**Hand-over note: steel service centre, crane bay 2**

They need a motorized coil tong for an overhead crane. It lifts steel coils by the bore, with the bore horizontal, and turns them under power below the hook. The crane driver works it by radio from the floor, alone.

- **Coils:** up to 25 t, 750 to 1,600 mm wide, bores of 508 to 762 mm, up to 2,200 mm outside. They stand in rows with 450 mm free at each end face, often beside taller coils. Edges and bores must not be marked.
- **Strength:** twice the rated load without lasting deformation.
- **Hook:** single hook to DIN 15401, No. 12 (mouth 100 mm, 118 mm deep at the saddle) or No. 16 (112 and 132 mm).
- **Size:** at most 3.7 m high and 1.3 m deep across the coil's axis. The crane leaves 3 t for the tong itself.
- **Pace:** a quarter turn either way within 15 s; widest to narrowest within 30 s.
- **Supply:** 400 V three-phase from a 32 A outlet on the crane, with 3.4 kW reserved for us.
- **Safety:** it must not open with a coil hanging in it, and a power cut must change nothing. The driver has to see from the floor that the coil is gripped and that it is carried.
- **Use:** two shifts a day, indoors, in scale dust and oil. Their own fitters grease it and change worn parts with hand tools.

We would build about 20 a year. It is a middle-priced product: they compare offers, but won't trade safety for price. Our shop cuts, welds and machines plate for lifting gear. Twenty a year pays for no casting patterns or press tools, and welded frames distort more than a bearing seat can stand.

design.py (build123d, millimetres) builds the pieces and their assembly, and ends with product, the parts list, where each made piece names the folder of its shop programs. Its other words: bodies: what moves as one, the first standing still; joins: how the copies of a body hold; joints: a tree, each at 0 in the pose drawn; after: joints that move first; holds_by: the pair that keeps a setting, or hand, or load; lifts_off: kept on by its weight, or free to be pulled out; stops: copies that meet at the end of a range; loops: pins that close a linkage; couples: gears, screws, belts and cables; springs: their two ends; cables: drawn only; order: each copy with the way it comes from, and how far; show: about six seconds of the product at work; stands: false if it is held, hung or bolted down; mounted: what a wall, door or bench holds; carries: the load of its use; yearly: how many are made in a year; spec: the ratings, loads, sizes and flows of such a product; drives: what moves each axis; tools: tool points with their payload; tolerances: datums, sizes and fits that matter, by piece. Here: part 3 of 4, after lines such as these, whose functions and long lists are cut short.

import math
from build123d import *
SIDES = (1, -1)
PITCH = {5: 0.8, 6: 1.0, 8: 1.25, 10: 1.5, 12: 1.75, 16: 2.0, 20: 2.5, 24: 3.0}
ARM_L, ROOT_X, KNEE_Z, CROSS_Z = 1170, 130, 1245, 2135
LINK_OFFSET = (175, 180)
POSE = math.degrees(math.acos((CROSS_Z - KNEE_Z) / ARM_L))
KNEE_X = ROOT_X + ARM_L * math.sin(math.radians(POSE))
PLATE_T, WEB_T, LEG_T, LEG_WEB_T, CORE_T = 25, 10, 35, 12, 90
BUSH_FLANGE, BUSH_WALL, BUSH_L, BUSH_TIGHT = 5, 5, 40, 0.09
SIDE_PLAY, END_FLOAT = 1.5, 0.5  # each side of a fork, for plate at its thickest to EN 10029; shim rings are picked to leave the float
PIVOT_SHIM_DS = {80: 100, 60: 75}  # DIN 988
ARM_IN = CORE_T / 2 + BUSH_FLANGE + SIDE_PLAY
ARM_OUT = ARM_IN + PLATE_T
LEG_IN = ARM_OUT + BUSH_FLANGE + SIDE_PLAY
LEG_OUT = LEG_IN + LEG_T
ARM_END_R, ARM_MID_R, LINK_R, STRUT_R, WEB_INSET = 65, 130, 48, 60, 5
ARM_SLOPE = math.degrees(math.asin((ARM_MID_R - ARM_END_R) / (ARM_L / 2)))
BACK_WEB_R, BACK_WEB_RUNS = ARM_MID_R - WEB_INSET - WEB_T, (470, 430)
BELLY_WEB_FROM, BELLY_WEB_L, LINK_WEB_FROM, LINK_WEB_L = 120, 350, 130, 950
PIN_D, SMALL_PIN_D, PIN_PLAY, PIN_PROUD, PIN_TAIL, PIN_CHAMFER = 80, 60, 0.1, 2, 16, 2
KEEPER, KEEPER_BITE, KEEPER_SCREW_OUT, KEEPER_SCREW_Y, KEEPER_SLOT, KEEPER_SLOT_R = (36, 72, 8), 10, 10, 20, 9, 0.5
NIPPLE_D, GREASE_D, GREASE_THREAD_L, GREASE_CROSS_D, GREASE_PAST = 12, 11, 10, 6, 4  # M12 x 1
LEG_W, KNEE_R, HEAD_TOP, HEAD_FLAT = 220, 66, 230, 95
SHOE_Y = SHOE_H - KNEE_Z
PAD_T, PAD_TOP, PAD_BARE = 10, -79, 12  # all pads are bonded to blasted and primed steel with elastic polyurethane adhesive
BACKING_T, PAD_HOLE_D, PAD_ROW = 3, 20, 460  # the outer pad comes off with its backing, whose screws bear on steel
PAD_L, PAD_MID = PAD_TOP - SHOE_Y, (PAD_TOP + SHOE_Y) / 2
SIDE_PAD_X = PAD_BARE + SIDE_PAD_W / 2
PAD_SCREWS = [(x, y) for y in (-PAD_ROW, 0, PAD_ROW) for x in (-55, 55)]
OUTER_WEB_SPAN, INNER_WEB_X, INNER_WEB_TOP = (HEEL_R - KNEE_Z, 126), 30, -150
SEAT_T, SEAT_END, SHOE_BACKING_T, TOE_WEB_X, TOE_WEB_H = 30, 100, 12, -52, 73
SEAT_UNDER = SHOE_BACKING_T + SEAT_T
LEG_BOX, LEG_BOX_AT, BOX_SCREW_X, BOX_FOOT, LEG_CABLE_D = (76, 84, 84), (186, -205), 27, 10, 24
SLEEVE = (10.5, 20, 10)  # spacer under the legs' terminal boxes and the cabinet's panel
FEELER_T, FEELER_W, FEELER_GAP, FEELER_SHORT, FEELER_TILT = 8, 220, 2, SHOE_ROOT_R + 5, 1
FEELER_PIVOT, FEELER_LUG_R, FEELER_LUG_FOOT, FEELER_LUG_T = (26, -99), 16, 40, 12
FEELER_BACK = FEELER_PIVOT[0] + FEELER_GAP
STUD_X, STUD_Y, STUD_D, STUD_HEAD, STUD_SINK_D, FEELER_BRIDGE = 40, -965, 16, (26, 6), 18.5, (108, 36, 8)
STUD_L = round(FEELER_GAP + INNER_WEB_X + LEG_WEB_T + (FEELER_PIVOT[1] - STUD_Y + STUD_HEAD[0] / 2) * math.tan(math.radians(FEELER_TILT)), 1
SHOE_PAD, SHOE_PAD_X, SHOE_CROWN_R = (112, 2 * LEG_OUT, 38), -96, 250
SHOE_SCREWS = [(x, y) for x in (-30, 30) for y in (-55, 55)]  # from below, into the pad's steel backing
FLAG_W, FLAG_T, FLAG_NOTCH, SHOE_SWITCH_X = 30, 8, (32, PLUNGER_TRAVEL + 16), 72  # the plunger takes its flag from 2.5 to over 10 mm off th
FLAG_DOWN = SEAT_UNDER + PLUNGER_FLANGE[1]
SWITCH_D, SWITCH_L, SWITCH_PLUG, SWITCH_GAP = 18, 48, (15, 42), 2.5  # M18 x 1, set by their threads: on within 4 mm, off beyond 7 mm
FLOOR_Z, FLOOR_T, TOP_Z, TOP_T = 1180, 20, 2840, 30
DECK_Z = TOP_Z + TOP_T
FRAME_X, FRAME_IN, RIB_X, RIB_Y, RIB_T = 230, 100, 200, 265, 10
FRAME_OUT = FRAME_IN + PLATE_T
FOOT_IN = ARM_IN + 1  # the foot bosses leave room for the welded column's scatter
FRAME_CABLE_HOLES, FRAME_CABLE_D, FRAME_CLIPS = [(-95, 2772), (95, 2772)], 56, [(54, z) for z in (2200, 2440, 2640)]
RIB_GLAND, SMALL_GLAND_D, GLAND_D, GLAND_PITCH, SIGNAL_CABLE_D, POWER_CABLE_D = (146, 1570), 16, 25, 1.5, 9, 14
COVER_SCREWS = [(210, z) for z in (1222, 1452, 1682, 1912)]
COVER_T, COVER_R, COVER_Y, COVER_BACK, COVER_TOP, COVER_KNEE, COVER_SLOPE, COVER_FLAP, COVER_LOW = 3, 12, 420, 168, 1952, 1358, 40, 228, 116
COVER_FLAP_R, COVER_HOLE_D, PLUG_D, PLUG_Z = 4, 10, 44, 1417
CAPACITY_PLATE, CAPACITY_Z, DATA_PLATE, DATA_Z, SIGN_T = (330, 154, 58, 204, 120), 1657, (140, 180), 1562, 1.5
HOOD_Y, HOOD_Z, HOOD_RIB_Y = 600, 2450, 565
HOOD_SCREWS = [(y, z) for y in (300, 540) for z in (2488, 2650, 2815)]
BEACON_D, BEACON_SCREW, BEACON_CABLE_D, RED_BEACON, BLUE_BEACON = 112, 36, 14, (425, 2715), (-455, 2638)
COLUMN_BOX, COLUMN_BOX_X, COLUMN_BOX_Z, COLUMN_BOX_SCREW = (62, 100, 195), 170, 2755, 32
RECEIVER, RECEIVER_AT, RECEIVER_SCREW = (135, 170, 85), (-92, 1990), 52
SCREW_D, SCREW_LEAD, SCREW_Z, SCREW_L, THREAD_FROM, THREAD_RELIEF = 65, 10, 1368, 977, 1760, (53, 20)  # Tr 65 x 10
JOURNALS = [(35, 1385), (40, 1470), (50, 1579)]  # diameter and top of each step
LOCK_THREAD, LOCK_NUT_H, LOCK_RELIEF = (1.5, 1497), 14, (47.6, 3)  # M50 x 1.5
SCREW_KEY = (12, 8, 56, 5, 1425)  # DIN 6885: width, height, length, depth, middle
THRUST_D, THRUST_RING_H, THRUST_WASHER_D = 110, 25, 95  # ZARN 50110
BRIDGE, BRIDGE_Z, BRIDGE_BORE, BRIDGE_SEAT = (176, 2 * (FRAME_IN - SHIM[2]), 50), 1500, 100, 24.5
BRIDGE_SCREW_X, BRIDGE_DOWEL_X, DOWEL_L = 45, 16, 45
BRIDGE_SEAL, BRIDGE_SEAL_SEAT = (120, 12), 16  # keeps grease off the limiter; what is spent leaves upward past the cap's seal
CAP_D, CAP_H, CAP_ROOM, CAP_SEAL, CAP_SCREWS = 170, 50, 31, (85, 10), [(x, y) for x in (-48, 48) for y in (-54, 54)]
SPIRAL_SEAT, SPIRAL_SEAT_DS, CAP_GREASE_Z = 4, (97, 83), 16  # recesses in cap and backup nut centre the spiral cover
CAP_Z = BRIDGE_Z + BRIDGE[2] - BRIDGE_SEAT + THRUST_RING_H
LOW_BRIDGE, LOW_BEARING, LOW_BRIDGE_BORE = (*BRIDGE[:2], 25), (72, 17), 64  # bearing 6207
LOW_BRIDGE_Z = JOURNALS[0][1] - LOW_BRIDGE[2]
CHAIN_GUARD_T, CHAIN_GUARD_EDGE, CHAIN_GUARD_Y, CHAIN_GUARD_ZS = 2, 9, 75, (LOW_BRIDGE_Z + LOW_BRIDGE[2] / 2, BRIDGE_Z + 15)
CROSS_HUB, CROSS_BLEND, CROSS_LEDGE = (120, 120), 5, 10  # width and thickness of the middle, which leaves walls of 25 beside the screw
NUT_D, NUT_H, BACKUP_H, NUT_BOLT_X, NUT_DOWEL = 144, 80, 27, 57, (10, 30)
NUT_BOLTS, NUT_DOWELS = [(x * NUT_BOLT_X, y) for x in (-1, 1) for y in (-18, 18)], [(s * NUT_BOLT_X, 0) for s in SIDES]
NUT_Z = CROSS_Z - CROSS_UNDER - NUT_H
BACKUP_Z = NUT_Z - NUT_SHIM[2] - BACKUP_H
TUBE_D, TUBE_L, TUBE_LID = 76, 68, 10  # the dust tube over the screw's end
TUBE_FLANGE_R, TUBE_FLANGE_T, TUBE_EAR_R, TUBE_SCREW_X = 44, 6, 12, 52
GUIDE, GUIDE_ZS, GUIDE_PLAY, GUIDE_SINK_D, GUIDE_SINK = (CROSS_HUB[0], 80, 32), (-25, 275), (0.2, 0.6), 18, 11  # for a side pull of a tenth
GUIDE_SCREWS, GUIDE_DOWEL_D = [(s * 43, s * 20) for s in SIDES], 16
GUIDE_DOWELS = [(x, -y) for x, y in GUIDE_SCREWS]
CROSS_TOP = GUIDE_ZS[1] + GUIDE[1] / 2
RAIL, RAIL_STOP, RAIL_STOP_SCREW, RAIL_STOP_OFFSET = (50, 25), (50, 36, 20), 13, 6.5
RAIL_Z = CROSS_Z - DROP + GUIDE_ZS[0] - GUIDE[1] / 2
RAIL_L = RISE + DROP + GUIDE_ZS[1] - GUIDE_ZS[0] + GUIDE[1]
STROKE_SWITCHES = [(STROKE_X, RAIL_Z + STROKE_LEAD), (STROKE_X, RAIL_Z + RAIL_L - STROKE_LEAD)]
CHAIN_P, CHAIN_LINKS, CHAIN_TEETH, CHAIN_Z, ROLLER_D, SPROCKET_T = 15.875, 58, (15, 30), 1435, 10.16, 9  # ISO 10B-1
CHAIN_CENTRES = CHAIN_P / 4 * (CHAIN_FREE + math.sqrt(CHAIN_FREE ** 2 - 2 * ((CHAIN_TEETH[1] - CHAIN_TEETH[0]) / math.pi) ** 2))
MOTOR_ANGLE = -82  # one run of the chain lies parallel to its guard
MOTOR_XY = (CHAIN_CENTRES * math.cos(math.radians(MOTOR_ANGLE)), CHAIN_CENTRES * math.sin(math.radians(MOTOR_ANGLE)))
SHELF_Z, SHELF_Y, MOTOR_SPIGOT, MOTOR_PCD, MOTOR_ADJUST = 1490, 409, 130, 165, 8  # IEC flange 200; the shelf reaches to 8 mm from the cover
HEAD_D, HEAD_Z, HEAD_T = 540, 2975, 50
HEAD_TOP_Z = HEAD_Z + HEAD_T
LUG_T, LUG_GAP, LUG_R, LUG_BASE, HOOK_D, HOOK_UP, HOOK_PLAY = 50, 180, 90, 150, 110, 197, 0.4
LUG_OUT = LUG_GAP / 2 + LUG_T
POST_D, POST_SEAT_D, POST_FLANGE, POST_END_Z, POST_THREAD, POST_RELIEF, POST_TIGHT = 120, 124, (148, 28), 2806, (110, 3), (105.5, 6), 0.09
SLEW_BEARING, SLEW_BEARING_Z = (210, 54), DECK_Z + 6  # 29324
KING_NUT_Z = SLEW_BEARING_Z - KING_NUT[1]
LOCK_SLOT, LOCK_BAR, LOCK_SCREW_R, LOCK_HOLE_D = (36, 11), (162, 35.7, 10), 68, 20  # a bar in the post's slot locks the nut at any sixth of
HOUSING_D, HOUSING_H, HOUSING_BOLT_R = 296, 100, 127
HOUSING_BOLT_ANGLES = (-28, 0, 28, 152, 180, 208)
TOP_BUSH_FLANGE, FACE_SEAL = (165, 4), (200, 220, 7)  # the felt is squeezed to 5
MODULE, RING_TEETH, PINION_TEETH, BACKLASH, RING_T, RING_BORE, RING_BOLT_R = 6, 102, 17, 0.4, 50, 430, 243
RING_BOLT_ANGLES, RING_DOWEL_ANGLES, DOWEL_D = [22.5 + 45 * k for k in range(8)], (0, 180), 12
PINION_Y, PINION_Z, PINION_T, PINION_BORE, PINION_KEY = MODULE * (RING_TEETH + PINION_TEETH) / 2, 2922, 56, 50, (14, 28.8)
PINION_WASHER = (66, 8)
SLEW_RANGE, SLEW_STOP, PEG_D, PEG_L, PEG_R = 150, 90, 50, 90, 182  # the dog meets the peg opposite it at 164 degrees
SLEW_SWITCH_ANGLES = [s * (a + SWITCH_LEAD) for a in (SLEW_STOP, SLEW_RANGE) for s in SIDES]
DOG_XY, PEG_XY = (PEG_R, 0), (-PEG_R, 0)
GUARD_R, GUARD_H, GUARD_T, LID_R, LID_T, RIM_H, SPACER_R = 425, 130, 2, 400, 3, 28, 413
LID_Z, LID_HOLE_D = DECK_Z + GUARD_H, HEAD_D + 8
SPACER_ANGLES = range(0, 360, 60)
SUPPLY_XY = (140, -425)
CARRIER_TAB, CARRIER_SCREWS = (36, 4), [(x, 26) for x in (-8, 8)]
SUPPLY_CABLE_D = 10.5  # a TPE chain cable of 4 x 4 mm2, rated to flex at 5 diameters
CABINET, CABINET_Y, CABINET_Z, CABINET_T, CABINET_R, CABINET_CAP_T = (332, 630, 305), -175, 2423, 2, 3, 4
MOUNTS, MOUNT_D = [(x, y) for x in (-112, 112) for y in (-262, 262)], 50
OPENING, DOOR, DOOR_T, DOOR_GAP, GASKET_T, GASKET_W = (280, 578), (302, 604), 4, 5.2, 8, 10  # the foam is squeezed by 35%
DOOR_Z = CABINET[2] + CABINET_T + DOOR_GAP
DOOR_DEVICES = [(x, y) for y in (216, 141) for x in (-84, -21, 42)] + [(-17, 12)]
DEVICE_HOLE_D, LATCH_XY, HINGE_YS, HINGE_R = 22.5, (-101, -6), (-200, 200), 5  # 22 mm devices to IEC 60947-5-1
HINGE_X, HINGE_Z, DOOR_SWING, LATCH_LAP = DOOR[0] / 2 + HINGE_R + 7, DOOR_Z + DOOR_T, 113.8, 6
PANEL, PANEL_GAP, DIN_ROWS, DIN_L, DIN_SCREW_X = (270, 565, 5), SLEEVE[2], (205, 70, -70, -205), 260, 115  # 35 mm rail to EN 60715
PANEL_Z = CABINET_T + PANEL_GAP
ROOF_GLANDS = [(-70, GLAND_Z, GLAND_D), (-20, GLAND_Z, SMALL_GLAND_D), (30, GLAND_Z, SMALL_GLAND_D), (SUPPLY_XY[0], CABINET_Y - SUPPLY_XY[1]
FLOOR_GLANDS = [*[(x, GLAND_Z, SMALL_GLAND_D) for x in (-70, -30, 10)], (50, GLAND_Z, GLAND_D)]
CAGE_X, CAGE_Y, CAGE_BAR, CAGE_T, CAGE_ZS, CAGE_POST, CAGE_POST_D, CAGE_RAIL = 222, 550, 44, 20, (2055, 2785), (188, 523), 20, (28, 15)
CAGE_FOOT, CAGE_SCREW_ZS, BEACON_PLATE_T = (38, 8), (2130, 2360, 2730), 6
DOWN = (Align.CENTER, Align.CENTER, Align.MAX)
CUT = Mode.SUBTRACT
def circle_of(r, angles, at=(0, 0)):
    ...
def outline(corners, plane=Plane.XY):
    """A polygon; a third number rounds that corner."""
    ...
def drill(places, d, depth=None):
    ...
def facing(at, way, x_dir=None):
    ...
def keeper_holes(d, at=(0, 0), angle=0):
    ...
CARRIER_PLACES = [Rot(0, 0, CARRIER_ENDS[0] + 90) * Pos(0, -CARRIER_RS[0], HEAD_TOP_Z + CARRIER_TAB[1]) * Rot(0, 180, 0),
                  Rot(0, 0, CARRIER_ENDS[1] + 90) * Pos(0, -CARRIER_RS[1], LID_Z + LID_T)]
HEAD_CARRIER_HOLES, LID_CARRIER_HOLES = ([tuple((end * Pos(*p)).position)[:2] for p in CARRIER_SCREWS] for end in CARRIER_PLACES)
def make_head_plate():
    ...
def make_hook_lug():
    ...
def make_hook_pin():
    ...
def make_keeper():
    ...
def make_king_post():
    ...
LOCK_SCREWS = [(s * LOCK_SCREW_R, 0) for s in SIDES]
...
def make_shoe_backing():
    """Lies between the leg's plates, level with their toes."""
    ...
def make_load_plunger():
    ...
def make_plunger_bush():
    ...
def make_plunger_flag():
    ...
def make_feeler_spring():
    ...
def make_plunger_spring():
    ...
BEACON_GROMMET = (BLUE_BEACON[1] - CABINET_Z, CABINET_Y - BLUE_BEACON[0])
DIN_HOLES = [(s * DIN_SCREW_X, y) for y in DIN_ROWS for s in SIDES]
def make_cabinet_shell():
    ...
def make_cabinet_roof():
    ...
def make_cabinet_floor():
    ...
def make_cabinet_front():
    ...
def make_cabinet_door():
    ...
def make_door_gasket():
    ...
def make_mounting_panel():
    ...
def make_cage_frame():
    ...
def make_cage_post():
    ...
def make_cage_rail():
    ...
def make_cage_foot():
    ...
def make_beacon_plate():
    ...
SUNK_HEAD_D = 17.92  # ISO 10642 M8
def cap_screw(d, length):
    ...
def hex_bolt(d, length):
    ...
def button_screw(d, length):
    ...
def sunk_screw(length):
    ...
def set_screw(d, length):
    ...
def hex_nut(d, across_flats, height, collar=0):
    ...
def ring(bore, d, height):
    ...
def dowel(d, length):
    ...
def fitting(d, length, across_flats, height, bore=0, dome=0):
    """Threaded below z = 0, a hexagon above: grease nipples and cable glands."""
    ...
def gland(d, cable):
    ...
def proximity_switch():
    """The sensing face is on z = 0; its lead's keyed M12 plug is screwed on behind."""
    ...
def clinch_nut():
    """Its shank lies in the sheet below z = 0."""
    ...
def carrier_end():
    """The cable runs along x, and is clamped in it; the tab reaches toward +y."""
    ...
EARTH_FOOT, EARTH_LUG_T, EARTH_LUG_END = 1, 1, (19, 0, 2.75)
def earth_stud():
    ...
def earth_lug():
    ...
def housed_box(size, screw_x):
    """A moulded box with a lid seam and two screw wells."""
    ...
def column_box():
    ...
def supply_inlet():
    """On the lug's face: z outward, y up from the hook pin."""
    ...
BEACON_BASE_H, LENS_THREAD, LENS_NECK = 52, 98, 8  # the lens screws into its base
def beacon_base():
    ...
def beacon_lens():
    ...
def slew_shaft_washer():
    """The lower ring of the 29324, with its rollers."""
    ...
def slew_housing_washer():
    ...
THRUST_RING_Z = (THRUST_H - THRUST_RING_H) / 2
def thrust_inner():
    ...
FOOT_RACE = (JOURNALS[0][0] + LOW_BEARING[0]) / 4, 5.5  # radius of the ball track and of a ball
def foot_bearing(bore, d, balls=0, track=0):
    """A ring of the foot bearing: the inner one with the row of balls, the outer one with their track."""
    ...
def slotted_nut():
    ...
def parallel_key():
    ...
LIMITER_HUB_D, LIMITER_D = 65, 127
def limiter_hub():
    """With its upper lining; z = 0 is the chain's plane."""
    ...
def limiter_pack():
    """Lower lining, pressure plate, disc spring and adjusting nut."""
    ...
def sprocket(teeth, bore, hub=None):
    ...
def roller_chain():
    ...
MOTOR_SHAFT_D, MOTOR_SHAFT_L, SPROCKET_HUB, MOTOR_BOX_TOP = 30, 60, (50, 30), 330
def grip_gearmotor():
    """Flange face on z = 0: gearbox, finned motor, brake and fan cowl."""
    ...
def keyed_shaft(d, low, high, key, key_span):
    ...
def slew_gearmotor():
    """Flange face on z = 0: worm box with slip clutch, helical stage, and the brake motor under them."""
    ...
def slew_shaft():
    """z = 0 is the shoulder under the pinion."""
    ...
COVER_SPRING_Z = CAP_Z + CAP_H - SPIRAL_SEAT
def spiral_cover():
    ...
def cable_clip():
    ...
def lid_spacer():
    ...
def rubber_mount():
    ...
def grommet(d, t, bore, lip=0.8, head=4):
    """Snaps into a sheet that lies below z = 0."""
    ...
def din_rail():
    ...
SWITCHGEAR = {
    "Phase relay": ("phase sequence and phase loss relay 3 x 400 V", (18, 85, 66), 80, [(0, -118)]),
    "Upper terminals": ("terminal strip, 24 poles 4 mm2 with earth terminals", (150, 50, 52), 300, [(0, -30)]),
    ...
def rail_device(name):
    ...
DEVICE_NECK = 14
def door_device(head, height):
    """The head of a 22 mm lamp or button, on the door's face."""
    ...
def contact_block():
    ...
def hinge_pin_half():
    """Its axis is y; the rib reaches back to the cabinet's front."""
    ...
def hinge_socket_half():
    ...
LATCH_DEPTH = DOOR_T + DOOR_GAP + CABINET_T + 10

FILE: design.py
def latch_body():
    with BuildPart() as part:
        with BuildSketch():
            RectangleRounded(28, 92, 8)
        extrude(amount=5)
        Cylinder(11, LATCH_DEPTH - 1, align=DOWN)
        drill([(0, 0)], 12.1)
    return part.part


def latch_handle():
    with BuildPart() as part:
        with BuildSketch(Plane.XY.offset(5)):
            with Locations((0, -12)):
                RectangleRounded(17, 56, 7)
        extrude(amount=13)
        with Locations((0, 0, 5)):
            Cylinder(6, LATCH_DEPTH + 5, align=DOWN)
        with Locations((0, 0, -LATCH_DEPTH)):
            Box(8, 8, 3, align=DOWN)
        drill([(0, 0, -LATCH_DEPTH - 3)], 6, 14)
    return part.part


def latch_cam():
    """Cranked forward, so that its tip bears behind the cabinet's front; the tip's ramps draw the door in."""
    tip = -OPENING[0] / 2 - LATCH_XY[0] - LATCH_LAP
    with BuildPart() as part:
        extrude(outline([(10, -3), (10, 0), (-22, 0), (-32, 10), (tip, 10), (tip, 5), (-31, 5), (-23, -3)], Plane.XZ), amount=12, both=True)
        for s in SIDES:
            extrude(outline([(s * 1, 10), (s * 12, 10), (s * 12, 6)], Plane.YZ.offset(tip)), amount=-32 - tip, mode=CUT, dir=X)
        Box(8, 8, 10, mode=CUT)
    return part.part


# ---------------------------------------------------------------- where the links and their fittings stand

UPRIGHT = Rot(90, 0, 0)  # a piece's y is up, its z toward the front
FLIP = Rot(180, 0, 0)
X, Y, Z = (1, 0, 0), (0, 1, 0), (0, 0, 1)
LEFT, FRONT, BELOW = (-1, 0, 0), (0, -1, 0), (0, 0, -1)

LINKAGE = {s: Rot(0, 0, 90 - 90 * s) * UPRIGHT for s in SIDES}  # x outward, y up; the rear is z = -s
ARM = {s: LINKAGE[s] * Pos(ROOT_X, CROSS_Z) * Rot(0, 0, POSE - 90) for s in SIDES}
LINK = {s: LINKAGE[s] * Pos(ROOT_X, CROSS_Z) * Pos(*LINK_OFFSET) * Rot(0, 0, POSE - 90) for s in SIDES}
STRUT = {s: LINKAGE[s] * Pos(ROOT_X, KNEE_Z) * Rot(0, 0, 90 - POSE) for s in SIDES}
LEG = {s: LINKAGE[s] * Pos(KNEE_X, KNEE_Z) for s in SIDES}


def toward(way):
    return Pos() if way > 0 else FLIP


def beside(inner, t, way):
    """A plate of thickness t, that far from the linkage's middle plane."""
    return Pos(0, 0, inner if way > 0 else -inner - t)


def pivots(s):
    """Pin, place with the keeper on +x and the rear on +z, and half the width of the bushed member."""
    places = [("Arm pin", ARM[s], CORE_T / 2), ("Arm pin", ARM[s] * Pos(ARM_L / 2, 0), CORE_T / 2), ("Knee pin", LEG[s], ARM_OUT),
              ("Foot pin", LINKAGE[s] * Pos(ROOT_X, KNEE_Z) * Rot(0, 0, 90), CORE_T / 2), ("Link pin", LINK[s], CORE_T / 2),
              ("Leg pin", LEG[s] * Pos(*LINK_OFFSET) * Rot(0, 0, -90), ARM_OUT)]
    return [(pin, place * toward(-s), half) for pin, place, half in places]


PIVOTS = [p for s in SIDES for p in pivots(s)]
HOOK = facing((0, 0, HEAD_TOP_Z + HOOK_UP), LEFT, BELOW)
KEEPERS = [place * Pos(PINS[pin][0] / 2 - KEEPER_BITE, 0, PINS[pin][1]) for pin, place, _ in PIVOTS] + [HOOK * Pos(HOOK_D / 2 - KEEPER_BITE, 0, LUG_OUT)]
NIPPLES = ([place * Pos(0, 0, PINS[pin][1] + PIN_TAIL) for pin, place, _ in PIVOTS]
           + [facing((0, 0, POST_END_Z + LOCK_SLOT[1]), BELOW), facing((CAP_D / 2, 0, CAP_Z + CAP_GREASE_Z), X), Pos(0, 0, CROSS_Z + CROSS_TOP + TUBE_L)])
LUGS = [facing((s * LUG_GAP / 2, 0, HEAD_TOP_Z + HOOK_UP), (s, 0, 0), (0, s, 0)) for s in SIDES]
INLET = LUGS[0] * Pos(0, 0, LUG_T)
CROSSHEAD = Pos(0, CORE_T / 2, CROSS_Z) * UPRIGHT
GUIDES = [facing((0, s * CROSS_HUB[1] / 2, CROSS_Z + z), (0, s, 0), X) for s in SIDES for z in GUIDE_ZS]
RAILS = [Rot(0, 0, 90 - 90 * s) * Pos(0, RAIL_BACK - RAIL[1] / 2, RAIL_Z) for s in SIDES]
RAIL_STOPS = [rail * Pos(0, 0, RAIL_L * (s > 0)) * Rot(0, 90 - 90 * s, 0) for rail in RAILS for s in SIDES]
CHAIN = Pos(0, 0, CHAIN_Z) * Rot(0, 0, MOTOR_ANGLE)
MOTOR_SPROCKET = CHAIN * Pos(CHAIN_CENTRES, 0)
PINION = Pos(0, PINION_Y, PINION_Z) * Rot(0, 0, -90)
BEACONS = [facing((CAGE_POST[0] + BEACON_PLATE_T / 2, *BLUE_BEACON), X, Y), facing((COVER_X, *RED_BEACON), X, Y)]
CASE = Pos(0, CABINET_Y, CABINET_Z) * UPRIGHT
DOOR_FACE = CASE * Pos(0, 0, HINGE_Z)
LATCH = DOOR_FACE * Pos(*LATCH_XY)
PANEL_FACE = CASE * Pos(0, 0, PANEL_Z + PANEL[2])
RECEIVER_PLACE = Pos(RECEIVER_AT[0], -FRAME_OUT, RECEIVER_AT[1]) * UPRIGHT


def across(s, x):
    """A web of the leg: its x is up, its z outward from x."""
    return LEG[s] * facing((x, 0, 0), X, Y)


def on_side(s, way):
    """The middle of a side pad; way = s is the front."""
    return LEG[s] * Pos(SIDE_PAD_X, PAD_MID, way * LEG_OUT) * Rot(0, 90 - 90 * way, 0)


OUTER_PAD = {s: LEG[s] * facing((LEG_W, PAD_MID, 0), X, BELOW) for s in SIDES}
FEELER_HINGE = {s: LEG[s] * Pos(*FEELER_PIVOT) * Rot(0, 0, -FEELER_TILT) for s in SIDES}
FEELER = {s: FEELER_HINGE[s] * facing((-FEELER_BACK, PAD_MID - FEELER_PIVOT[1], 0), LEFT, Z) for s in SIDES}
STUDS = {s: [FEELER[s] * Pos(*p) * FLIP for p in FEELER_STUD_HOLES] for s in SIDES}
FEELER_BRIDGES = {s: STUDS[s][0] * Pos(-STUD_X, 0, STUD_L + STUD_HEAD[1]) for s in SIDES}
SHOE = {s: LEG[s] * facing((0, SHOE_Y, 0), Y, X) for s in SIDES}
PLUNGER = {s: SHOE[s] * Pos(SHOE_PAD_X, 0) for s in SIDES}
LEG_BOXES = {s: LEG[s] * facing((*LEG_BOX_AT, -s * (LEG_OUT + PAD_T)), (0, 0, -s), Y) for s in SIDES}
BACK_WEBS = {s: ARM[s] * Pos(ARM_L / 2, 0) * Rot(0, 0, ARM_SLOPE) * Pos(0, BACK_WEB_R + WEB_T) * UPRIGHT for s in SIDES}
CLIPS = ([STRUT[s] * Pos(0, 0, -CORE_T / 2) * facing(at, way, LEFT) for s in SIDES for at, way in STRUT_TAPS] + [BACK_WEBS[s] * clip for s in SIDES for clip in BACK_WEB_CLIPS]
         + [facing((x, FRAME_OUT, z), Y, BELOW) for x, z in FRAME_CLIPS])

# Each switch: the face that its lock nut bears on, and how far its sensing face lies beyond that
SWITCH_SEATS = ([(facing((*p, TOP_Z), BELOW), HEAD_Z - PEG_L - SWITCH_GAP - TOP_Z) for p in circle_of(PEG_R, SLEW_SWITCH_ANGLES)]
                + [(facing((x, FRAME_OUT, z), Y), FRAME_OUT - CROSS_HUB[1] / 2 - GUIDE[2] - SWITCH_GAP) for x, z in STROKE_SWITCHES]
                + [seat for s in SIDES for seat in ((FEELER_BRIDGES[s] * Pos(0, 0, FEELER_BRIDGE[2]), FEELER_BRIDGE[2] + STUD_HEAD[1] - SWITCH_GAP),
                                                    (SHOE[s] * Pos(SHOE_SWITCH_X, 0, -SHOE_BACKING_T), FLAG_DOWN - SHOE_BACKING_T - SWITCH_GAP))])
SWITCHES = [seat * Pos(0, 0, -reach) for seat, reach in SWITCH_SEATS]
GLANDS = [CASE * facing((x, s * CABINET[1] / 2, z), (0, s, 0)) for s, glands in ((1, ROOF_GLANDS), (-1, FLOOR_GLANDS)) for x, z, _ in glands]
POWER_GLANDS, SUPPLY_GLANDS = [GLANDS[0], GLANDS[7]], [GLANDS[3], Pos(*SUPPLY_XY, DECK_Z)]
SIGNAL_GLANDS = [place for place, (*_, d) in zip(GLANDS, ROOF_GLANDS + FLOOR_GLANDS) if d == SMALL_GLAND_D]
LEG_GLANDS = {s: LEG[s] * facing((*LEG_BOX_AT, -s * LEG_IN), (0, 0, s), Y) for s in SIDES}
CHAIN_GUARDS = [facing((s * BRIDGE[0] / 2, 0, 0), (s, 0, 0), (0, s, 0)) for s in SIDES]
# Earth studs on the cabinet's floor inside and outside, the door, the column and the head
EARTHS = [CASE * facing((120, CABINET_CAP_T - CABINET[1] / 2, 250), Y, LEFT), CASE * facing((150, -CABINET[1] / 2, 110), FRONT, BELOW), DOOR_FACE * facing((100, -200, -DOOR_T), BELOW, Y),
          facing((140, -FRAME_OUT, 2020), FRONT, Z), INLET * facing((100, -150, 0), Z, Y)]


def stand(shape, places):
    return [place * shape for place in places]


def flat_on(z, points, way=Z):
    return [facing((x, y, z), way) for x, y in points]


def on_frame(s, points, y=FRAME_OUT):
    return [facing((x, s * y, z), (0, s, 0)) for x, z in points]


def on_frames(points, y=FRAME_OUT):
    return on_frame(1, points, y) + on_frame(-1, points, y)


def on_ribs(x, points, way):
    return [facing((s * x, way * y, z), (s, 0, 0)) for s in SIDES for y, z in points]


def pins_of(name):
    return [place for pin, place, _ in PIVOTS if pin == name]


def bushes_of(d):
    return [place * toward(k) * Pos(0, 0, half) for pin, place, half in PIVOTS if PINS[pin][0] == d for k in SIDES]


def shims_of(*names):
    """Shim rings on both bush flanges of those pins, filling their forks."""
    return [place * toward(k) * Pos(0, 0, half + BUSH_FLANGE) * ring(PINS[pin][0], PIVOT_SHIM_DS[PINS[pin][0]], SIDE_PLAY - END_FLOAT + (FOOT_IN - ARM_IN) * (pin == "Foot pin"))
            for pin, place, half in PIVOTS if pin in names for k in SIDES]


def devices_of(name):
    return stand(rail_device(name), [PANEL_FACE * Pos(x, DIN_ROWS[row]) for row, x in SWITCHGEAR[name][3]])


def on_door(*numbers):
    return [DOOR_FACE * Pos(*DOOR_DEVICES[n]) for n in numbers]


if __name__ == "__main__":
    assembly = Compound(children=[
        Pos(0, 0, HEAD_Z) * make_head_plate(),  # Head plate-1
        *stand(make_hook_lug(), LUGS),  # Hook lug
        HOOK * make_hook_pin(),  # Hook pin-1
        INLET * supply_inlet(),  # Supply inlet-1
        *stand(cap_screw(10, 25), [INLET * Pos(*p, BOX_FOOT) for p in keeper_holes(HOOK_D, angle=-90)]),  # Inlet screw
        Pos(0, 0, POST_END_Z) * make_king_post(),  # King post-1
        Pos(0, 0, KING_NUT_Z) * make_king_nut(),  # King nut-1
        Pos(0, 0, KING_NUT_Z) * FLIP * make_locking_bar(),  # Locking bar-1
        *stand(cap_screw(12, 30), flat_on(KING_NUT_Z - LOCK_BAR[2], LOCK_SCREWS, BELOW)),  # King nut screw
        Pos(0, 0, SLEW_BEARING_Z) * slew_shaft_washer(),  # Slew bearing shaft ring-1
        Pos(0, 0, SLEW_BEARING_Z) * slew_housing_washer(),  # Slew bearing housing ring-1
        Pos(0, 0, DECK_Z) * make_slew_housing(),  # Slew housing-1
        Pos(0, 0, DECK_Z + HOUSING_H) * make_upper_slew_bush(),  # Upper slew bush-1
        Pos(0, 0, DECK_Z) * make_lower_slew_bush(),  # Lower slew bush-1
        Pos(0, 0, DECK_Z + HOUSING_H) * ring(*FACE_SEAL),  # Face seal-1
        *stand(hex_bolt(24, 70), flat_on(TOP_Z, circle_of(HOUSING_BOLT_R, HOUSING_BOLT_ANGLES), BELOW)),  # Housing bolt
        Pos(0, 0, HEAD_Z - RING_T) * make_ring_gear(),  # Ring gear-1
        *stand(cap_screw(16, 80), flat_on(HEAD_Z - RING_T, circle_of(RING_BOLT_R, RING_BOLT_ANGLES), BELOW)),  # Ring bolt
        *stand(dowel(DOWEL_D, 60), flat_on(HEAD_Z - 30, circle_of(RING_BOLT_R, RING_DOWEL_ANGLES))),  # Ring dowel
        *stand(make_stop_peg(), flat_on(HEAD_Z, [DOG_XY], BELOW) + flat_on(DECK_Z, [PEG_XY])),  # Stop peg
        Pos(*DOG_XY, HEAD_TOP_Z) * hex_bolt(20, 80),  # Dog bolt-1
        Pos(*PEG_XY, TOP_Z) * FLIP * hex_bolt(20, 60),  # Peg bolt-1
        Pos(0, PINION_Y, TOP_Z) * slew_gearmotor(),  # Slew gearmotor-1
        PINION * slew_shaft(),  # Slew gearmotor shaft-1
        *stand(hex_bolt(10, 45), flat_on(DECK_Z, SLEW_BOLTS)),  # Slew motor screw
        PINION * make_slew_pinion(),  # Slew pinion-1
        PINION * Pos(0, 0, PINION_T) * make_pinion_washer(),  # Pinion washer-1
        PINION * Pos(0, 0, PINION_T + PINION_WASHER[1]) * hex_bolt(16, 40),  # Pinion bolt-1
        Pos(0, 0, DECK_Z) * make_slew_guard(),  # Slew guard-1
        Pos(0, 0, DECK_Z) * make_guard_hatch(),  # Guard hatch-1
        *stand(clinch_nut(), [Pos(0, 0, DECK_Z) * p * FLIP for p in hatch_screws(GUARD_R - GUARD_T)] + flat_on(LID_Z, LID_CARRIER_HOLES, BELOW)),  # Clinch nut
        *stand(button_screw(6, 12), [Pos(0, 0, DECK_Z) * p for p in hatch_screws(GUARD_R + GUARD_T)]),  # Hatch screw
        Pos(0, 0, LID_Z) * make_guard_lid(),  # Guard lid-1
        Pos(0, 0, LID_Z + LID_T) * make_lid_rim(),  # Lid rim-1
        *stand(carrier_end(), CARRIER_PLACES),  # Carrier end
        *stand(button_screw(6, 12), flat_on(HEAD_TOP_Z + CARRIER_TAB[1], HEAD_CARRIER_HOLES) + flat_on(LID_Z + LID_T + CARRIER_TAB[1], LID_CARRIER_HOLES)),  # Carrier screw
        *stand(lid_spacer(), flat_on(DECK_Z, circle_of(SPACER_R, SPACER_ANGLES))),  # Lid spacer
        *stand(button_screw(6, 12), flat_on(LID_Z + LID_T, circle_of(SPACER_R, SPACER_ANGLES))),  # Lid screw

        Pos(0, 0, TOP_Z) * make_top_plate(),  # Top plate-1
        Pos(0, -FRAME_IN, 0) * UPRIGHT * make_front_frame(),  # Front frame-1
        Pos(0, FRAME_OUT, 0) * UPRIGHT * make_rear_frame(),  # Rear frame-1
        Pos(0, 0, FLOOR_Z - FLOOR_T) * make_floor_plate(),  # Floor plate-1
        *stand(make_foot_boss(), on_frame(-1, FOOT_PIVOTS, FOOT_IN) + on_frame(1, FOOT_PIVOTS, FOOT_IN)),  # Foot boss
        *stand(make_front_rib(), [facing((x, 0, 0), LEFT, FRONT) for x in (RIB_X, RIB_T - RIB_X)]),  # Front rib
        *stand(make_rear_rib(), [facing((x, 0, 0), X, Y) for x in (RIB_X - RIB_T, -RIB_X)]),  # Rear rib
        Pos(0, 0, SHELF_Z - WEB_T) * make_motor_shelf(),  # Motor shelf-1
        Pos(0, 0, BRIDGE_Z) * make_thrust_bridge(),  # Thrust bridge-1
        Pos(0, 0, FLOOR_Z - FLOOR_T) * FLIP * make_bumper_pad(),  # Bumper pad-1
        facing((0, -COVER_Y, 0), Y, LEFT) * make_lower_cover(),  # Lower cover-1
        *stand(button_screw(8, 12), on_ribs(COVER_X, COVER_SCREWS, -1) + on_ribs(COVER_X, HOOD_SCREWS, 1)),  # Cover screw
        Pos(0, -COVER_Y, CAPACITY_Z) * UPRIGHT * make_capacity_plate(),  # Capacity plate-1
        Pos(0, -COVER_Y, DATA_Z) * UPRIGHT * make_data_plate(),  # Data plate-1
        facing((0, -COVER_Y, PLUG_Z), FRONT) * grommet(PLUG_D, COVER_T, 0),  # Oiling plug-1
        Pos(0, HOOD_Y, 0) * UPRIGHT * make_motor_hood(),  # Motor hood-1
        Pos(COLUMN_BOX_X, FRAME_IN, COLUMN_BOX_Z) * UPRIGHT * column_box(),  # Switch box-1
        *stand(cap_screw(8, 40), on_frame(1, FRAME_BOX_HOLES)),  # Switch box screw
        RECEIVER_PLACE * housed_box(RECEIVER, RECEIVER_SCREW),  # Radio receiver-1
        *stand(cap_screw(8, 25), [RECEIVER_PLACE * Pos(s * RECEIVER_SCREW, 0, BOX_FOOT) for s in SIDES]),  # Receiver screw
        *stand(proximity_switch(), SWITCHES),  # Proximity switch
        *stand(hex_nut(SWITCH_D, 24, 4), [seat for seat, _ in SWITCH_SEATS]),  # Switch nut
        *stand(grommet(FRAME_CABLE_D, PLATE_T, FRAME_CABLE_D - 6), on_frames(FRAME_CABLE_HOLES)),  # Frame grommet
        *stand(beacon_base(), BEACONS),  # Beacon base
        BEACONS[0] * Pos(0, 0, BEACON_BASE_H) * beacon_lens(),  # Blue lens-1
        BEACONS[1] * Pos(0, 0, BEACON_BASE_H) * beacon_lens(),  # Red lens-1
        *stand(button_screw(6, 20), [b * Pos(0, s * BEACON_SCREW, -t) * FLIP for b, t in zip(BEACONS, (BEACON_PLATE_T, COVER_T)) for s in SIDES]),  # Beacon screw

        Pos(0, 0, SCREW_Z) * make_lead_screw(),  # Lead screw-1
        Pos(0, 0, LOCK_THREAD[1]) * thrust_inner(),  # Thrust bearing inner ring-1
        Pos(0, 0, LOCK_THREAD[1] + THRUST_RING_Z) * ring(JOURNALS[2][0] + 14.1, THRUST_D, THRUST_RING_H),  # Thrust bearing outer ring-1
        Pos(0, 0, CAP_Z) * make_thrust_cap(),  # Thrust cap-1
        Pos(0, 0, COVER_SPRING_Z - CAP_SEAL[1]) * ring(SCREW_D - 0.5, CAP_SEAL[0] + 0.3, CAP_SEAL[1]),  # Lip seal-1
        Pos(0, 0, BRIDGE_Z + BRIDGE_SEAL_SEAT - BRIDGE_SEAL[1]) * ring(THRUST_WASHER_D - 0.5, BRIDGE_SEAL[0] + 0.3, BRIDGE_SEAL[1]),  # Bridge seal-1
        *stand(cap_screw(12, 70), flat_on(CAP_Z + CAP_H, CAP_SCREWS)),  # Cap screw
        Pos(0, 0, LOCK_THREAD[1] - LOCK_NUT_H) * slotted_nut(),  # Screw lock nut-1
        Pos(JOURNALS[1][0] / 2 - SCREW_KEY[3], 0, SCREW_KEY[4]) * parallel_key(),  # Screw key-1
        Pos(0, 0, CHAIN_Z) * limiter_hub(),  # Limiter hub-1
        Pos(0, 0, CHAIN_Z) * limiter_pack(),  # Limiter spring pack-1
        CHAIN * sprocket(CHAIN_TEETH[1], LIMITER_HUB_D + 0.1),  # Screw sprocket-1
        Pos(0, 0, LOW_BRIDGE_Z) * make_lower_bridge(),  # Lower bridge-1
        *stand(make_bridge_shim(), [facing((0, s * BRIDGE[1] / 2, z), (0, s, 0), X) for s in SIDES for z in BRIDGE_ZS]),  # Bridge shim
        *stand(make_chain_guard(), CHAIN_GUARDS),  # Chain guard
        *stand(button_screw(6, 12), [g * Pos(*p, CHAIN_GUARD_T) for g in CHAIN_GUARDS for p in CHAIN_GUARD_HOLES]),  # Guard screw
        *stand(cap_screw(12, 45), on_frames(FRAME_BRIDGE_HOLES)),  # Bridge screw
        *stand(dowel(DOWEL_D, DOWEL_L), on_frames(FRAME_BRIDGE_DOWELS, FRAME_OUT - DOWEL_L)),  # Bridge dowel
        Pos(0, 0, SCREW_Z) * foot_bearing(JOURNALS[0][0], 60, balls=FOOT_RACE[1]),  # Foot bearing inner ring-1
        Pos(0, 0, SCREW_Z) * foot_bearing(60.2, LOW_BEARING[0], track=FOOT_RACE[1] + 0.1),  # Foot bearing outer ring-1
        Pos(*MOTOR_XY, SHELF_Z) * grip_gearmotor(),  # Grip gearmotor-1
        MOTOR_SPROCKET * Pos(0, 0, SHELF_Z - CHAIN_Z) * keyed_shaft(MOTOR_SHAFT_D, -MOTOR_SHAFT_L, 60, (8, MOTOR_SHAFT_D / 2 + 3), (4 - MOTOR_SHAFT_L, -12)),  # Grip gearmotor shaft-1
        *stand(ring(10.5, 20, 2), flat_on(SHELF_Z - WEB_T, MOTOR_BOLTS, BELOW)),  # Motor washer
        *stand(hex_bolt(10, 25), flat_on(SHELF_Z - WEB_T - 2, MOTOR_BOLTS, BELOW)),  # Grip motor bolt
        MOTOR_SPROCKET * sprocket(CHAIN_TEETH[0], MOTOR_SHAFT_D, SPROCKET_HUB),  # Motor sprocket-1
        MOTOR_SPROCKET * facing((0, -MOTOR_SHAFT_D / 2 - 10, SPROCKET_HUB[1] - 10), FRONT) * set_screw(8, 10),  # Sprocket screw-1
        CHAIN * roller_chain(),  # Chain-1
        Pos(0, 0, COVER_SPRING_Z) * spiral_cover(),  # Spiral cover-1
        Pos(0, 0, NUT_Z) * make_drive_nut(),  # Drive nut-1
        Pos(0, 0, BACKUP_Z) * make_backup_nut(),  # Backup nut-1
        *stand(make_nut_shim(), [Pos(*p, BACKUP_Z + BACKUP_H) for p in NUT_DOWELS]),  # Nut shim
        *stand(dowel(*NUT_DOWEL), flat_on(NUT_Z + NUT_H - NUT_DOWEL[1] / 2, NUT_DOWELS)),  # Nut dowel
        *stand(cap_screw(12, 130), flat_on(BACKUP_Z, NUT_BOLTS, BELOW)),  # Nut bolt
        CROSSHEAD * make_crosshead(),  # Crosshead-1
        Pos(0, 0, CROSS_Z + CROSS_TOP) * make_dust_tube(),  # Dust tube-1
        *stand(cap_screw(8, 20), flat_on(CROSS_Z + CROSS_TOP + TUBE_FLANGE_T, TUBE_SCREWS)),  # Tube screw
        *stand(make_guide(), GUIDES),  # Guide
        *stand(cap_screw(10, 40), [g * Pos(*p, GUIDE[2] - GUIDE_SINK) for g in GUIDES for p in GUIDE_SCREWS]),  # Guide screw
        *stand(dowel(GUIDE_DOWEL_D, DOWEL_L), [g * Pos(*p, GUIDE_DOWEL_OUT - DOWEL_L) for g in GUIDES for p in GUIDE_DOWELS]),  # Guide dowel
        *stand(make_guide_rail(), RAILS),  # Guide rail
        *stand(make_rail_shim(), [facing((0, s * RAIL_BACK, RAIL_Z + RAIL_L / 2), (0, s, 0), X) for s in SIDES]),  # Rail shim
        *stand(cap_screw(12, 45), on_frames(FRAME_RAIL_HOLES)),  # Rail screw
        *stand(dowel(GUIDE_DOWEL_D, DOWEL_L), on_frames(FRAME_RAIL_DOWELS, FRAME_OUT - DOWEL_L)),  # Rail dowel
        *stand(make_rail_stop(), RAIL_STOPS),  # Rail stop
        *stand(cap_screw(10, 35), [r * Pos(s * RAIL_STOP_SCREW, 0, RAIL_STOP[2]) for r in RAIL_STOPS for s in SIDES]),  # Stop screw

        *stand(make_strut(), [STRUT[s] * Pos(0, 0, -CORE_T / 2) for s in SIDES]),  # Strut
        *stand(cable_clip(), CLIPS),  # Cable clip
        *stand(button_screw(6, 12), [c * Pos(0, 0, 2) for c in CLIPS]),  # Clip screw
        *stand(make_arm_front_plate(), [ARM[s] * beside(ARM_IN, PLATE_T, s) for s in SIDES]),  # Arm front plate
        *stand(make_arm_rear_plate(), [ARM[s] * beside(ARM_IN, PLATE_T, -s) for s in SIDES]),  # Arm rear plate
        *stand(make_arm_back_web(), BACK_WEBS.values()),  # Arm back web
        *stand(make_arm_belly_web(), [ARM[s] * Rot(0, 0, -ARM_SLOPE) * Pos(BELLY_WEB_FROM, WEB_INSET + WEB_T - ARM_END_R) * UPRIGHT for s in SIDES]),  # Arm belly web
        *stand(make_arm_boss(), [ARM[s] * Pos(ARM_L, 0, -ARM_IN) for s in SIDES]),  # Arm boss
        *stand(make_link_front_bar(), [LINK[s] * beside(ARM_IN, PLATE_T, s) for s in SIDES]),  # Link front bar
        *stand(make_link_rear_bar(), [LINK[s] * beside(ARM_IN, PLATE_T, -s) for s in SIDES]),  # Link rear bar
        *stand(make_link_web(), [LINK[s] * toward(k) * Pos(LINK_WEB_FROM, LINK_R - WEB_INSET) * UPRIGHT for s in SIDES for k in SIDES]),  # Link web
        *stand(make_link_boss(), [LINK[s] * Pos(ARM_L, 0, -ARM_IN) for s in SIDES]),  # Link boss
        *stand(make_large_bush(), bushes_of(PIN_D)),  # Large bush
        *stand(make_small_bush(), bushes_of(SMALL_PIN_D)),  # Small bush
        *shims_of("Arm pin", "Knee pin"),  # Large shim
        *shims_of("Foot pin"),  # Foot shim
        *shims_of("Link pin", "Leg pin"),  # Small shim
        *stand(make_arm_pin(), pins_of("Arm pin")),  # Arm pin
        *stand(make_knee_pin(), pins_of("Knee pin")),  # Knee pin
        *stand(make_foot_pin(), pins_of("Foot pin")),  # Foot pin
        *stand(make_link_pin(), pins_of("Link pin")),  # Link pin
        *stand(make_leg_pin(), pins_of("Leg pin")),  # Leg pin
        *stand(make_keeper(), KEEPERS),  # Keeper
        *stand(cap_screw(10, 25), [k * Pos(KEEPER_BITE + KEEPER_SCREW_OUT, s * KEEPER_SCREW_Y, KEEPER[2]) for k in KEEPERS for s in SIDES]),  # Keeper screw
        *stand(fitting(NIPPLE_D, 7, 14, 3, 2), NIPPLES),  # Grease nipple

        *stand(make_leg_front_plate(), [LEG[s] * beside(LEG_IN, LEG_T, s) for s in SIDES]),  # Leg front plate
        *stand(make_leg_rear_plate(), [LEG[s] * beside(LEG_IN, LEG_T, -s) for s in SIDES]),  # Leg rear plate
        *stand(make_outer_web(), [across(s, LEG_W - LEG_WEB_T) for s in SIDES]),  # Outer web
        *stand(make_inner_web(), [across(s, INNER_WEB_X) for s in SIDES]),  # Inner web
        *stand(make_toe_web(), [across(s, TOE_WEB_X) for s in SIDES]),  # Toe web
        *stand(make_shoe_seat(), [SHOE[s] * Pos(0, 0, -SEAT_UNDER) for s in SIDES]),  # Shoe seat
        *stand(make_front_pad(), [on_side(s, s) for s in SIDES]),  # Front pad
        on_side(1, -1) * make_right_rear_pad(),  # Right rear pad-1
        on_side(-1, 1) * make_left_rear_pad(),  # Left rear pad-1
        *stand(make_outer_backing(), OUTER_PAD.values()),  # Outer backing
        *stand(make_outer_pad(), [OUTER_PAD[s] * Pos(0, 0, BACKING_T) for s in SIDES]),  # Outer pad
        *stand(button_screw(8, 12), [OUTER_PAD[s] * Pos(*p, BACKING_T) for s in SIDES for p in PAD_SCREWS]),  # Pad screw
        *stand(make_feeler_plate(), FEELER.values()),  # Feeler plate
        *stand(make_feeler_pad(), [FEELER[s] * Pos(0, 0, FEELER_T) for s in SIDES]),  # Feeler pad

        *stand(make_feeler_lug(), [FEELER_HINGE[s] * beside(LEG_IN - SIDE_PLAY - FEELER_LUG_T, FEELER_LUG_T, k) for s in SIDES for k in SIDES]),  # Feeler lug
        *stand(make_feeler_pin(), [LEG[s] * Pos(*FEELER_PIVOT, s * LEG_IN) * toward(-s) for s in SIDES]),  # Feeler pin
        *stand(make_feeler_bridge(), FEELER_BRIDGES.values()),  # Feeler bridge
        *stand(make_feeler_stud(), STUDS[1] + STUDS[-1]),  # Feeler stud
        *stand(sunk_screw(80), [stud * FLIP * Pos(0, 0, FEELER_T - (STUD_SINK_D - SUNK_HEAD_D) / 2) for stud in STUDS[1] + STUDS[-1]]),  # Stud screw
        *stand(make_feeler_spring(), STUDS[1] + STUDS[-1]),  # Feeler spring
        *stand(make_shoe_pad(), PLUNGER.values()),  # Shoe pad
        *stand(make_shoe_backing(), [PLUNGER[s] * Pos(0, 0, -SHOE_BACKING_T) for s in SIDES]),  # Shoe backing
        *stand(cap_screw(10, 40), [PLUNGER[s] * Pos(*p, -SEAT_UNDER) * FLIP for s in SIDES for p in SHOE_SCREWS]),  # Shoe screw
        *stand(make_plunger_bush(), [PLUNGER[s] * Pos(0, 0, -SEAT_UNDER) * FLIP for s in SIDES]),  # Plunger bush
        *stand(make_plunger_flag(), [PLUNGER[s] * Pos(0, 0, -FLAG_DOWN - FLAG_T) for s in SIDES]),  # Plunger flag
        *stand(make_load_plunger(), PLUNGER.values()),  # Load plunger
        *stand(make_plunger_spring(), [PLUNGER[s] * Pos(0, 0, -SHOE_BACKING_T) for s in SIDES]),  # Plunger spring
        *stand(hex_nut(10, 16, 8.4, 3), [PLUNGER[s] * Pos(0, 0, -FLAG_DOWN - FLAG_T) * FLIP for s in SIDES]),  # Plunger nut
        *stand(gland(GLAND_D, 17), LEG_GLANDS.values()),  # Leg gland
        *stand(housed_box(LEG_BOX, BOX_SCREW_X), LEG_BOXES.values()),  # Leg terminal box
        *stand(cap_screw(8, 40), [LEG_BOXES[s] * Pos(k * BOX_SCREW_X, 0, BOX_FOOT) for s in SIDES for k in SIDES]),  # Leg box screw

        CASE * make_cabinet_shell(),  # Cabinet shell-1
        CASE * Pos(0, CABINET[1] / 2) * UPRIGHT * make_cabinet_roof(),  # Cabinet roof-1
        CASE * Pos(0, CABINET_CAP_T - CABINET[1] / 2) * UPRIGHT * make_cabinet_floor(),  # Cabinet floor-1
        CASE * Pos(0, 0, CABINET[2] + CABINET_T) * Rot(0, 180, 0) * make_cabinet_front(),  # Cabinet front-1
        *stand(rubber_mount(), on_frame(-1, FRAME_MOUNT_HOLES)),  # Rubber mount
        *stand(ring(*SLEEVE), [CASE * Pos(*p, CABINET_T) for p in MOUNTS] + [LEG_BOXES[s] * Pos(k * BOX_SCREW_X, 0, -PAD_T) for s in SIDES for k in SIDES]),  # Spacer sleeve
        CASE * Pos(0, 0, PANEL_Z) * make_mounting_panel(),  # Mounting panel-1
        *stand(cap_screw(10, 30), [PANEL_FACE * Pos(*p) for p in MOUNTS]),  # Cabinet screw
        *stand(din_rail(), [PANEL_FACE * Pos(0, y) for y in DIN_ROWS]),  # DIN rail
        *stand(button_screw(5, 6), [PANEL_FACE * Pos(*p, 1) for p in DIN_HOLES]),  # DIN rail screw
        *devices_of("Upper terminals"),  # Upper terminals
        *devices_of("Breaker"),  # Breaker
        *devices_of("Power supply"),  # Power supply
        *devices_of("Control breaker"),  # Control breaker
        *devices_of("Phase relay"),  # Phase relay
        *devices_of("Controller"),  # Controller
        *devices_of("Safety relay"),  # Safety relay
        *devices_of("Interlock relays"),  # Interlock relays
        *devices_of("Main contactor"),  # Main contactor
        *devices_of("Reversing contactor"),  # Reversing contactor
        *devices_of("Brake rectifier"),  # Brake rectifier
        *devices_of("Overload relay"),  # Overload relay
        *devices_of("Lower terminals"),  # Lower terminals
        *stand(gland(GLAND_D, POWER_CABLE_D), POWER_GLANDS),  # Power gland
        *stand(gland(GLAND_D, SUPPLY_CABLE_D), SUPPLY_GLANDS),  # Supply gland
        *stand(gland(SMALL_GLAND_D, SIGNAL_CABLE_D), SIGNAL_GLANDS + on_ribs(RIB_X, [RIB_GLAND], -1)),  # Signal gland
        *stand(earth_stud(), EARTHS),  # Earth stud
        *stand(earth_lug(), [e * Pos(0, 0, EARTH_FOOT) for e in EARTHS]),  # Earth lug
        *stand(hex_nut(6, 10, 5.2, 1.8), [e * Pos(0, 0, EARTH_FOOT + EARTH_LUG_T) for e in EARTHS]),  # Earth nut
        CASE * facing((CABINET[0] / 2, *BEACON_GROMMET), X) * grommet(BEACON_CABLE_D, CABINET_T, 7.2, head=2),  # Beacon grommet-1
        CASE * Pos(0, 0, DOOR_Z) * make_cabinet_door(),  # Cabinet door-1
        CASE * Pos(0, 0, DOOR_Z - GASKET_T) * make_door_gasket(),  # Door gasket-1
        *stand(hinge_pin_half(), [DOOR_FACE * Pos(HINGE_X, y) for y in HINGE_YS]),  # Hinge pin half
        *stand(hinge_socket_half(), [DOOR_FACE * Pos(HINGE_X, y) for y in HINGE_YS]),  # Hinge socket half
        *stand(door_device(24, 14), on_door(0, 4)),  # White lamp
        *stand(door_device(24, 12), on_door(1, 3)),  # Push button
        *stand(door_device(32, 24), on_door(2)),  # Stop button
        *stand(door_device(24, 14), on_door(5)),  # Amber lamp
        *stand(door_device(16, 14), on_door(6)),  # Key switch
        *stand(contact_block(), [p * Pos(0, 0, -DOOR_T) for p in on_door(*range(len(DOOR_DEVICES)))]),  # Contact block
        LATCH * latch_body(),  # Latch body-1
        LATCH * latch_handle(),  # Latch handle-1
        LATCH * Pos(0, 0, -DOOR_T) * FLIP * hex_nut(22, 27, 5),  # Latch nut-1
        LATCH * Pos(0, 0, -LATCH_DEPTH) * latch_cam(),  # Latch cam-1
        LATCH * Pos(0, 0, -LATCH_DEPTH - 3) * FLIP * button_screw(6, 12),  # Latch screw-1
        *stand(make_cage_frame(), [Pos(0, 0, z) for z in CAGE_ZS]),  # Cage frame
        *stand(make_cage_post(), [Pos(s * CAGE_POST[0], -CAGE_POST[1], CAGE_ZS[0] + CAGE_T) for s in SIDES]),  # Cage post
        *stand(make_cage_rail(), [Pos(s * (RIB_X + CAGE_FOOT[1] - CAGE_RAIL[0] / 2), -RIB_Y, CABINET_Z) * UPRIGHT for s in SIDES]),  # Cage rail
        *stand(make_cage_foot(), [facing((x, 0, 0), LEFT, FRONT) for x in (RIB_X + CAGE_FOOT[1], -RIB_X)]),  # Cage foot
        BEACONS[0] * Pos(0, 0, -BEACON_PLATE_T) * make_beacon_plate(),  # Beacon plate-1
        *stand(button_screw(8, 16), on_ribs(RIB_X + CAGE_FOOT[1], CAGE_HOLES, -1)),  # Cage screw
    ])


# ---------------------------------------------------------------- pieces

S355, S235, DC01, C45, ALLOY, BRONZE = "structural steel S355", "mild steel S235", "steel DC01", "steel C45", "alloy steel 42CrMo4", "phosphor bronze"
ORANGE, CABINET_WHITE, BLACK, DARK_STEEL = "#f29a12 paint", "#eeeeea paint", "black plastic", "blackened steel"

MADE = [
    (S355, ORANGE, "Head plate, Hook lug, Top plate, Front frame, Rear frame, Floor plate, Foot boss, Front rib, Rear rib, Motor shelf, Thrust bridge, Lower bridge, Crosshead, "
                   "Strut, Arm front plate, Arm rear plate, Arm back web, Arm belly web, Arm boss, Link front bar, Link rear bar, Link web, Link boss, Leg front plate, Leg rear plate, "
                   "Outer web, Inner web, Toe web, Shoe seat, Shoe backing, Cage frame, Cage post, Cage rail, Cage foot, Beacon plate"),
    (S355, "black paint", "Feeler plate, Feeler lug"),
    (S235, "black paint", "Outer backing"),
    (S235, DARK_STEEL, "Dust tube"),
    (S355, "zinc steel", "Keeper, Rail stop, Pinion washer, Locking bar, Feeler bridge, Plunger flag"),
    (ALLOY, DARK_STEEL, "Arm pin, Knee pin, Foot pin, Link pin, Leg pin, King post, King nut, Slew pinion"),
    (ALLOY, "#c07a28 paint", "Hook pin"),
    (ALLOY, "steel", "Lead screw"),
    (C45, DARK_STEEL, "Slew housing, Ring gear, Stop peg, Thrust cap, Backup nut, Guide rail"),
    (C45, "zinc steel", "Feeler pin, Feeler stud, Load plunger"),
    (BRONZE, "bronze", "Upper slew bush, Lower slew bush, Large bush, Small bush, Plunger bush, Drive nut, Guide"),
    (DC01, ORANGE, "Lower cover, Motor hood, Chain guard"),
    (DC01, "#b8a068 paint", "Slew guard, Guard hatch"),
    (DC01, "#e4f4f6 paint", "Guard lid, Lid rim"),
    (DC01, CABINET_WHITE, "Cabinet shell, Cabinet front"),
    (S235, CABINET_WHITE, "Cabinet roof, Cabinet floor, Cabinet door"),
    (S235, "zinc steel", "Mounting panel"),
    (DC01, "zinc steel", "Bridge shim, Rail shim, Nut shim"),
    ("aluminium 5052-H32", "black paint", "Capacity plate"),
    ("aluminium 5052-H32", "white paint", "Data plate"),
    ("TPU", BLACK, "Front pad, Right rear pad, Left rear pad, Outer pad, Feeler pad, Bumper pad"),
    ("TPU", "#4a78d0 plastic", "Shoe pad"),
    ("foam", "grey foam", "Door gasket"),
    ("spring steel", DARK_STEEL, "Feeler spring, Plunger spring"),
]

# Screws are of class 8.8, socket heads 10.9 or better; all are torqued and set with medium threadlocker
STANDARD = {
    "ISO4762 M8x20": "Tube screw", "ISO4762 M8x25": "Receiver screw", "ISO4762 M8x40": "Switch box screw, Leg box screw",
    "ISO4762 M10x25": "Inlet screw, Keeper screw", "ISO4762 M10x30": "Cabinet screw", "ISO4762 M10x35": "Stop screw", "ISO4762 M10x40": "Guide screw, Shoe screw",
    "ISO4762 M12x30": "King nut screw", "ISO4762 M12x45": "Rail screw, Bridge screw", "ISO4762 M12x70": "Cap screw", "ISO4762 M12x130": "Nut bolt", "ISO4762 M16x80": "Ring bolt",
    "ISO4017 M10x25": "Grip motor bolt", "ISO4017 M10x45": "Slew motor screw", "ISO4017 M16x40": "Pinion bolt", "ISO4017 M20x60": "Peg bolt", "ISO4017 M20x80": "Dog bolt", "ISO4017 M24x70": "Housing bolt",
    "ISO7380 M6x12": "Lid screw, Clip screw, Latch screw, Guard screw, Hatch screw, Carrier screw", "ISO7380 M6x20": "Beacon screw", "ISO7380 M8x12": "Cover screw, Pad screw", "ISO7380 M8x16": "Cage screw", "ISO7045 M5x6": "DIN rail screw",
    "ISO2338 10x30": "Nut dowel", "ISO2338 12x45": "Bridge dowel", "ISO2338 12x60": "Ring dowel", "ISO2338 16x45": "Guide dowel, Rail dowel", "CLINCH M6": "Clinch nut",
    "ISO4026 M8x10": "Sprocket screw", "ISO10642 M8x80": "Stud screw", "ISO7040 M10": "Plunger nut", "ISO7040 M6": "Earth nut", "ISO7089 M10": "Motor washer",
}


def thread(male, d, start, end, pitch=None):
    """Its ends are points, or heights on the z axis."""
    point = lambda p: list(p) if isinstance(p, tuple) else [0, 0, p]
    return {"male": male, "d": d, "pitch": pitch or PITCH[d], "from": point(start), "to": point(end)}


def tapped_at(d, places, start, end):
    return [thread(False, d, (x, y, start), (x, y, end)) for x, y in places]


def unit(name, material, finish, grams, *threads):
    return {"bought": name, "material": material, "finish": finish, "grams": grams, **({"threads": list(threads)} if threads else {})}


SLEW_DRIVE = "helical-worm gear motor 400 V 1.1 kW, 160:1, with brake and slip clutch, flange 200"
GRIP_DRIVE = "helical gear motor 400 V 1.5 kW, 6:1, with brake, flange 200"
SLEW_THRUST, SCREW_THRUST = "spherical roller thrust bearing 29324, 120x210x54", "needle and roller thrust bearing ZARN 50110, 50x110x82"
FOOT_BALL, LIMITER, HANDLE = "ball bearing 6207-2RS, 35x72x17", "friction torque limiter 127, set to 150 N m", "quarter-turn cabinet latch with handle"
BEACON, NECK = "base of an LED beacon 24 V 6 W, with brass inserts", thread(True, 22, 0, -DEVICE_NECK, 1)

BOUGHT = {
    "Supply inlet": unit("wall inlet IEC 60309, 400 V 32 A, with cap", "PA6", "#1e2624 plastic", 1400),
    "Slew bearing shaft ring": unit(SLEW_THRUST, "steel", "steel", 4300),
    "Slew bearing housing ring": unit(SLEW_THRUST, "steel", "steel", 3100),
    "Face seal": unit("oiled felt ring 200x220x7", "felt", "grey felt", 20),
    "Slew gearmotor": unit(SLEW_DRIVE, "cast iron", "#23272a paint", 44000, *tapped_at(10, [(x, y - PINION_Y) for x, y in SLEW_BOLTS], 0, -16)),
    "Slew gearmotor shaft": unit(SLEW_DRIVE, "steel", "steel", 4300, thread(False, 16, PINION_T - 1, PINION_T - 38)),
    "Lid spacer": unit("spacer stud 20x130, M8 male, M6 female", "steel", "zinc steel", 315, thread(True, 8, 0, -16), thread(False, 6, GUARD_H, GUARD_H - 16)),
    "Carrier end": unit("end bracket with strain relief, of a reverse-bend energy chain 20x20, R50", "PA6", BLACK, 15),
    "Oiling plug": unit("blanking grommet 44", "rubber NBR", "black rubber", 20),
    "Switch box": unit("terminal box IP66, 195x100x62, 24 V, with brass inserts and M12 sockets", "PC", BLACK, 600, *tapped_at(8, [(0, s * COLUMN_BOX_SCREW) for s in SIDES], 0, 18)),
    "Radio receiver": unit("radio control receiver 24 V 8 W, with stop relay", "PC", BLACK, 1100),
    "Proximity switch": unit("inductive proximity switch M18x1, 24 V, 5 mm on any metal, flush, make and break outputs, with M12 plug", "brass", "#303030 plastic", 85, thread(True, SWITCH_D, SWITCH_L, 0, 1)),
    "Switch nut": unit("thin nut M18x1", "brass", "chrome", 7, thread(False, SWITCH_D, 0, 4, 1)),
    "Signal gland": unit("cable gland M16x1.5, for 5 to 10 mm", "PA6", BLACK, 8, thread(True, SMALL_GLAND_D, 0, -8, GLAND_PITCH)),
    "Power gland": unit("cable gland M25x1.5, for 11 to 17 mm", "PA6", BLACK, 22, thread(True, GLAND_D, 0, -8, GLAND_PITCH)),
    "Supply gland": unit("cable gland M25x1.5, with a reducing seal for 6 to 13 mm", "PA6", BLACK, 22, thread(True, GLAND_D, 0, -8, GLAND_PITCH)),
    "Leg gland": unit("cable gland M25x1.5, with an insert for three cables", "PA6", BLACK, 22, thread(True, GLAND_D, 0, -8, GLAND_PITCH)),
    "Frame grommet": unit("cable grommet 56, for 25 mm plate", "rubber NBR", "black rubber", 25),
    "Earth stud": unit("weld stud M6x12", "steel", "steel", 3, thread(True, 6, 12, EARTH_FOOT)),
    "Earth lug": unit("ring terminal M6, 4 to 6 mm2", "copper", "zinc steel", 2),
    "Beacon base": unit(BEACON, "ABS", BLACK, 350, *tapped_at(6, [(0, s * BEACON_SCREW) for s in SIDES], 0, 20), thread(False, LENS_THREAD, BEACON_BASE_H, BEACON_BASE_H - LENS_NECK - 4, 2)),
    "Blue lens": unit("screw-on beacon lens, blue", "PC", "#1868c8 plastic", 110, thread(True, LENS_THREAD, 0, -LENS_NECK, 2)),
    "Red lens": unit("screw-on beacon lens, red", "PC", "#8c1428 plastic", 110, thread(True, LENS_THREAD, 0, -LENS_NECK, 2)),
    "Thrust bearing inner ring": unit(SCREW_THRUST, "steel", "steel", 2100),
    "Thrust bearing outer ring": unit(SCREW_THRUST, "steel", "steel", 1200),
    "Lip seal": unit("shaft seal 65x85x10", "rubber NBR", "black rubber", 35),
    "Bridge seal": unit("shaft seal 95x120x12", "rubber NBR", "black rubber", 80),
    "Screw lock nut": unit("self-locking slotted nut M50x1.5", "steel", "steel", 200, thread(False, JOURNALS[2][0], 0, LOCK_NUT_H, LOCK_THREAD[0])),
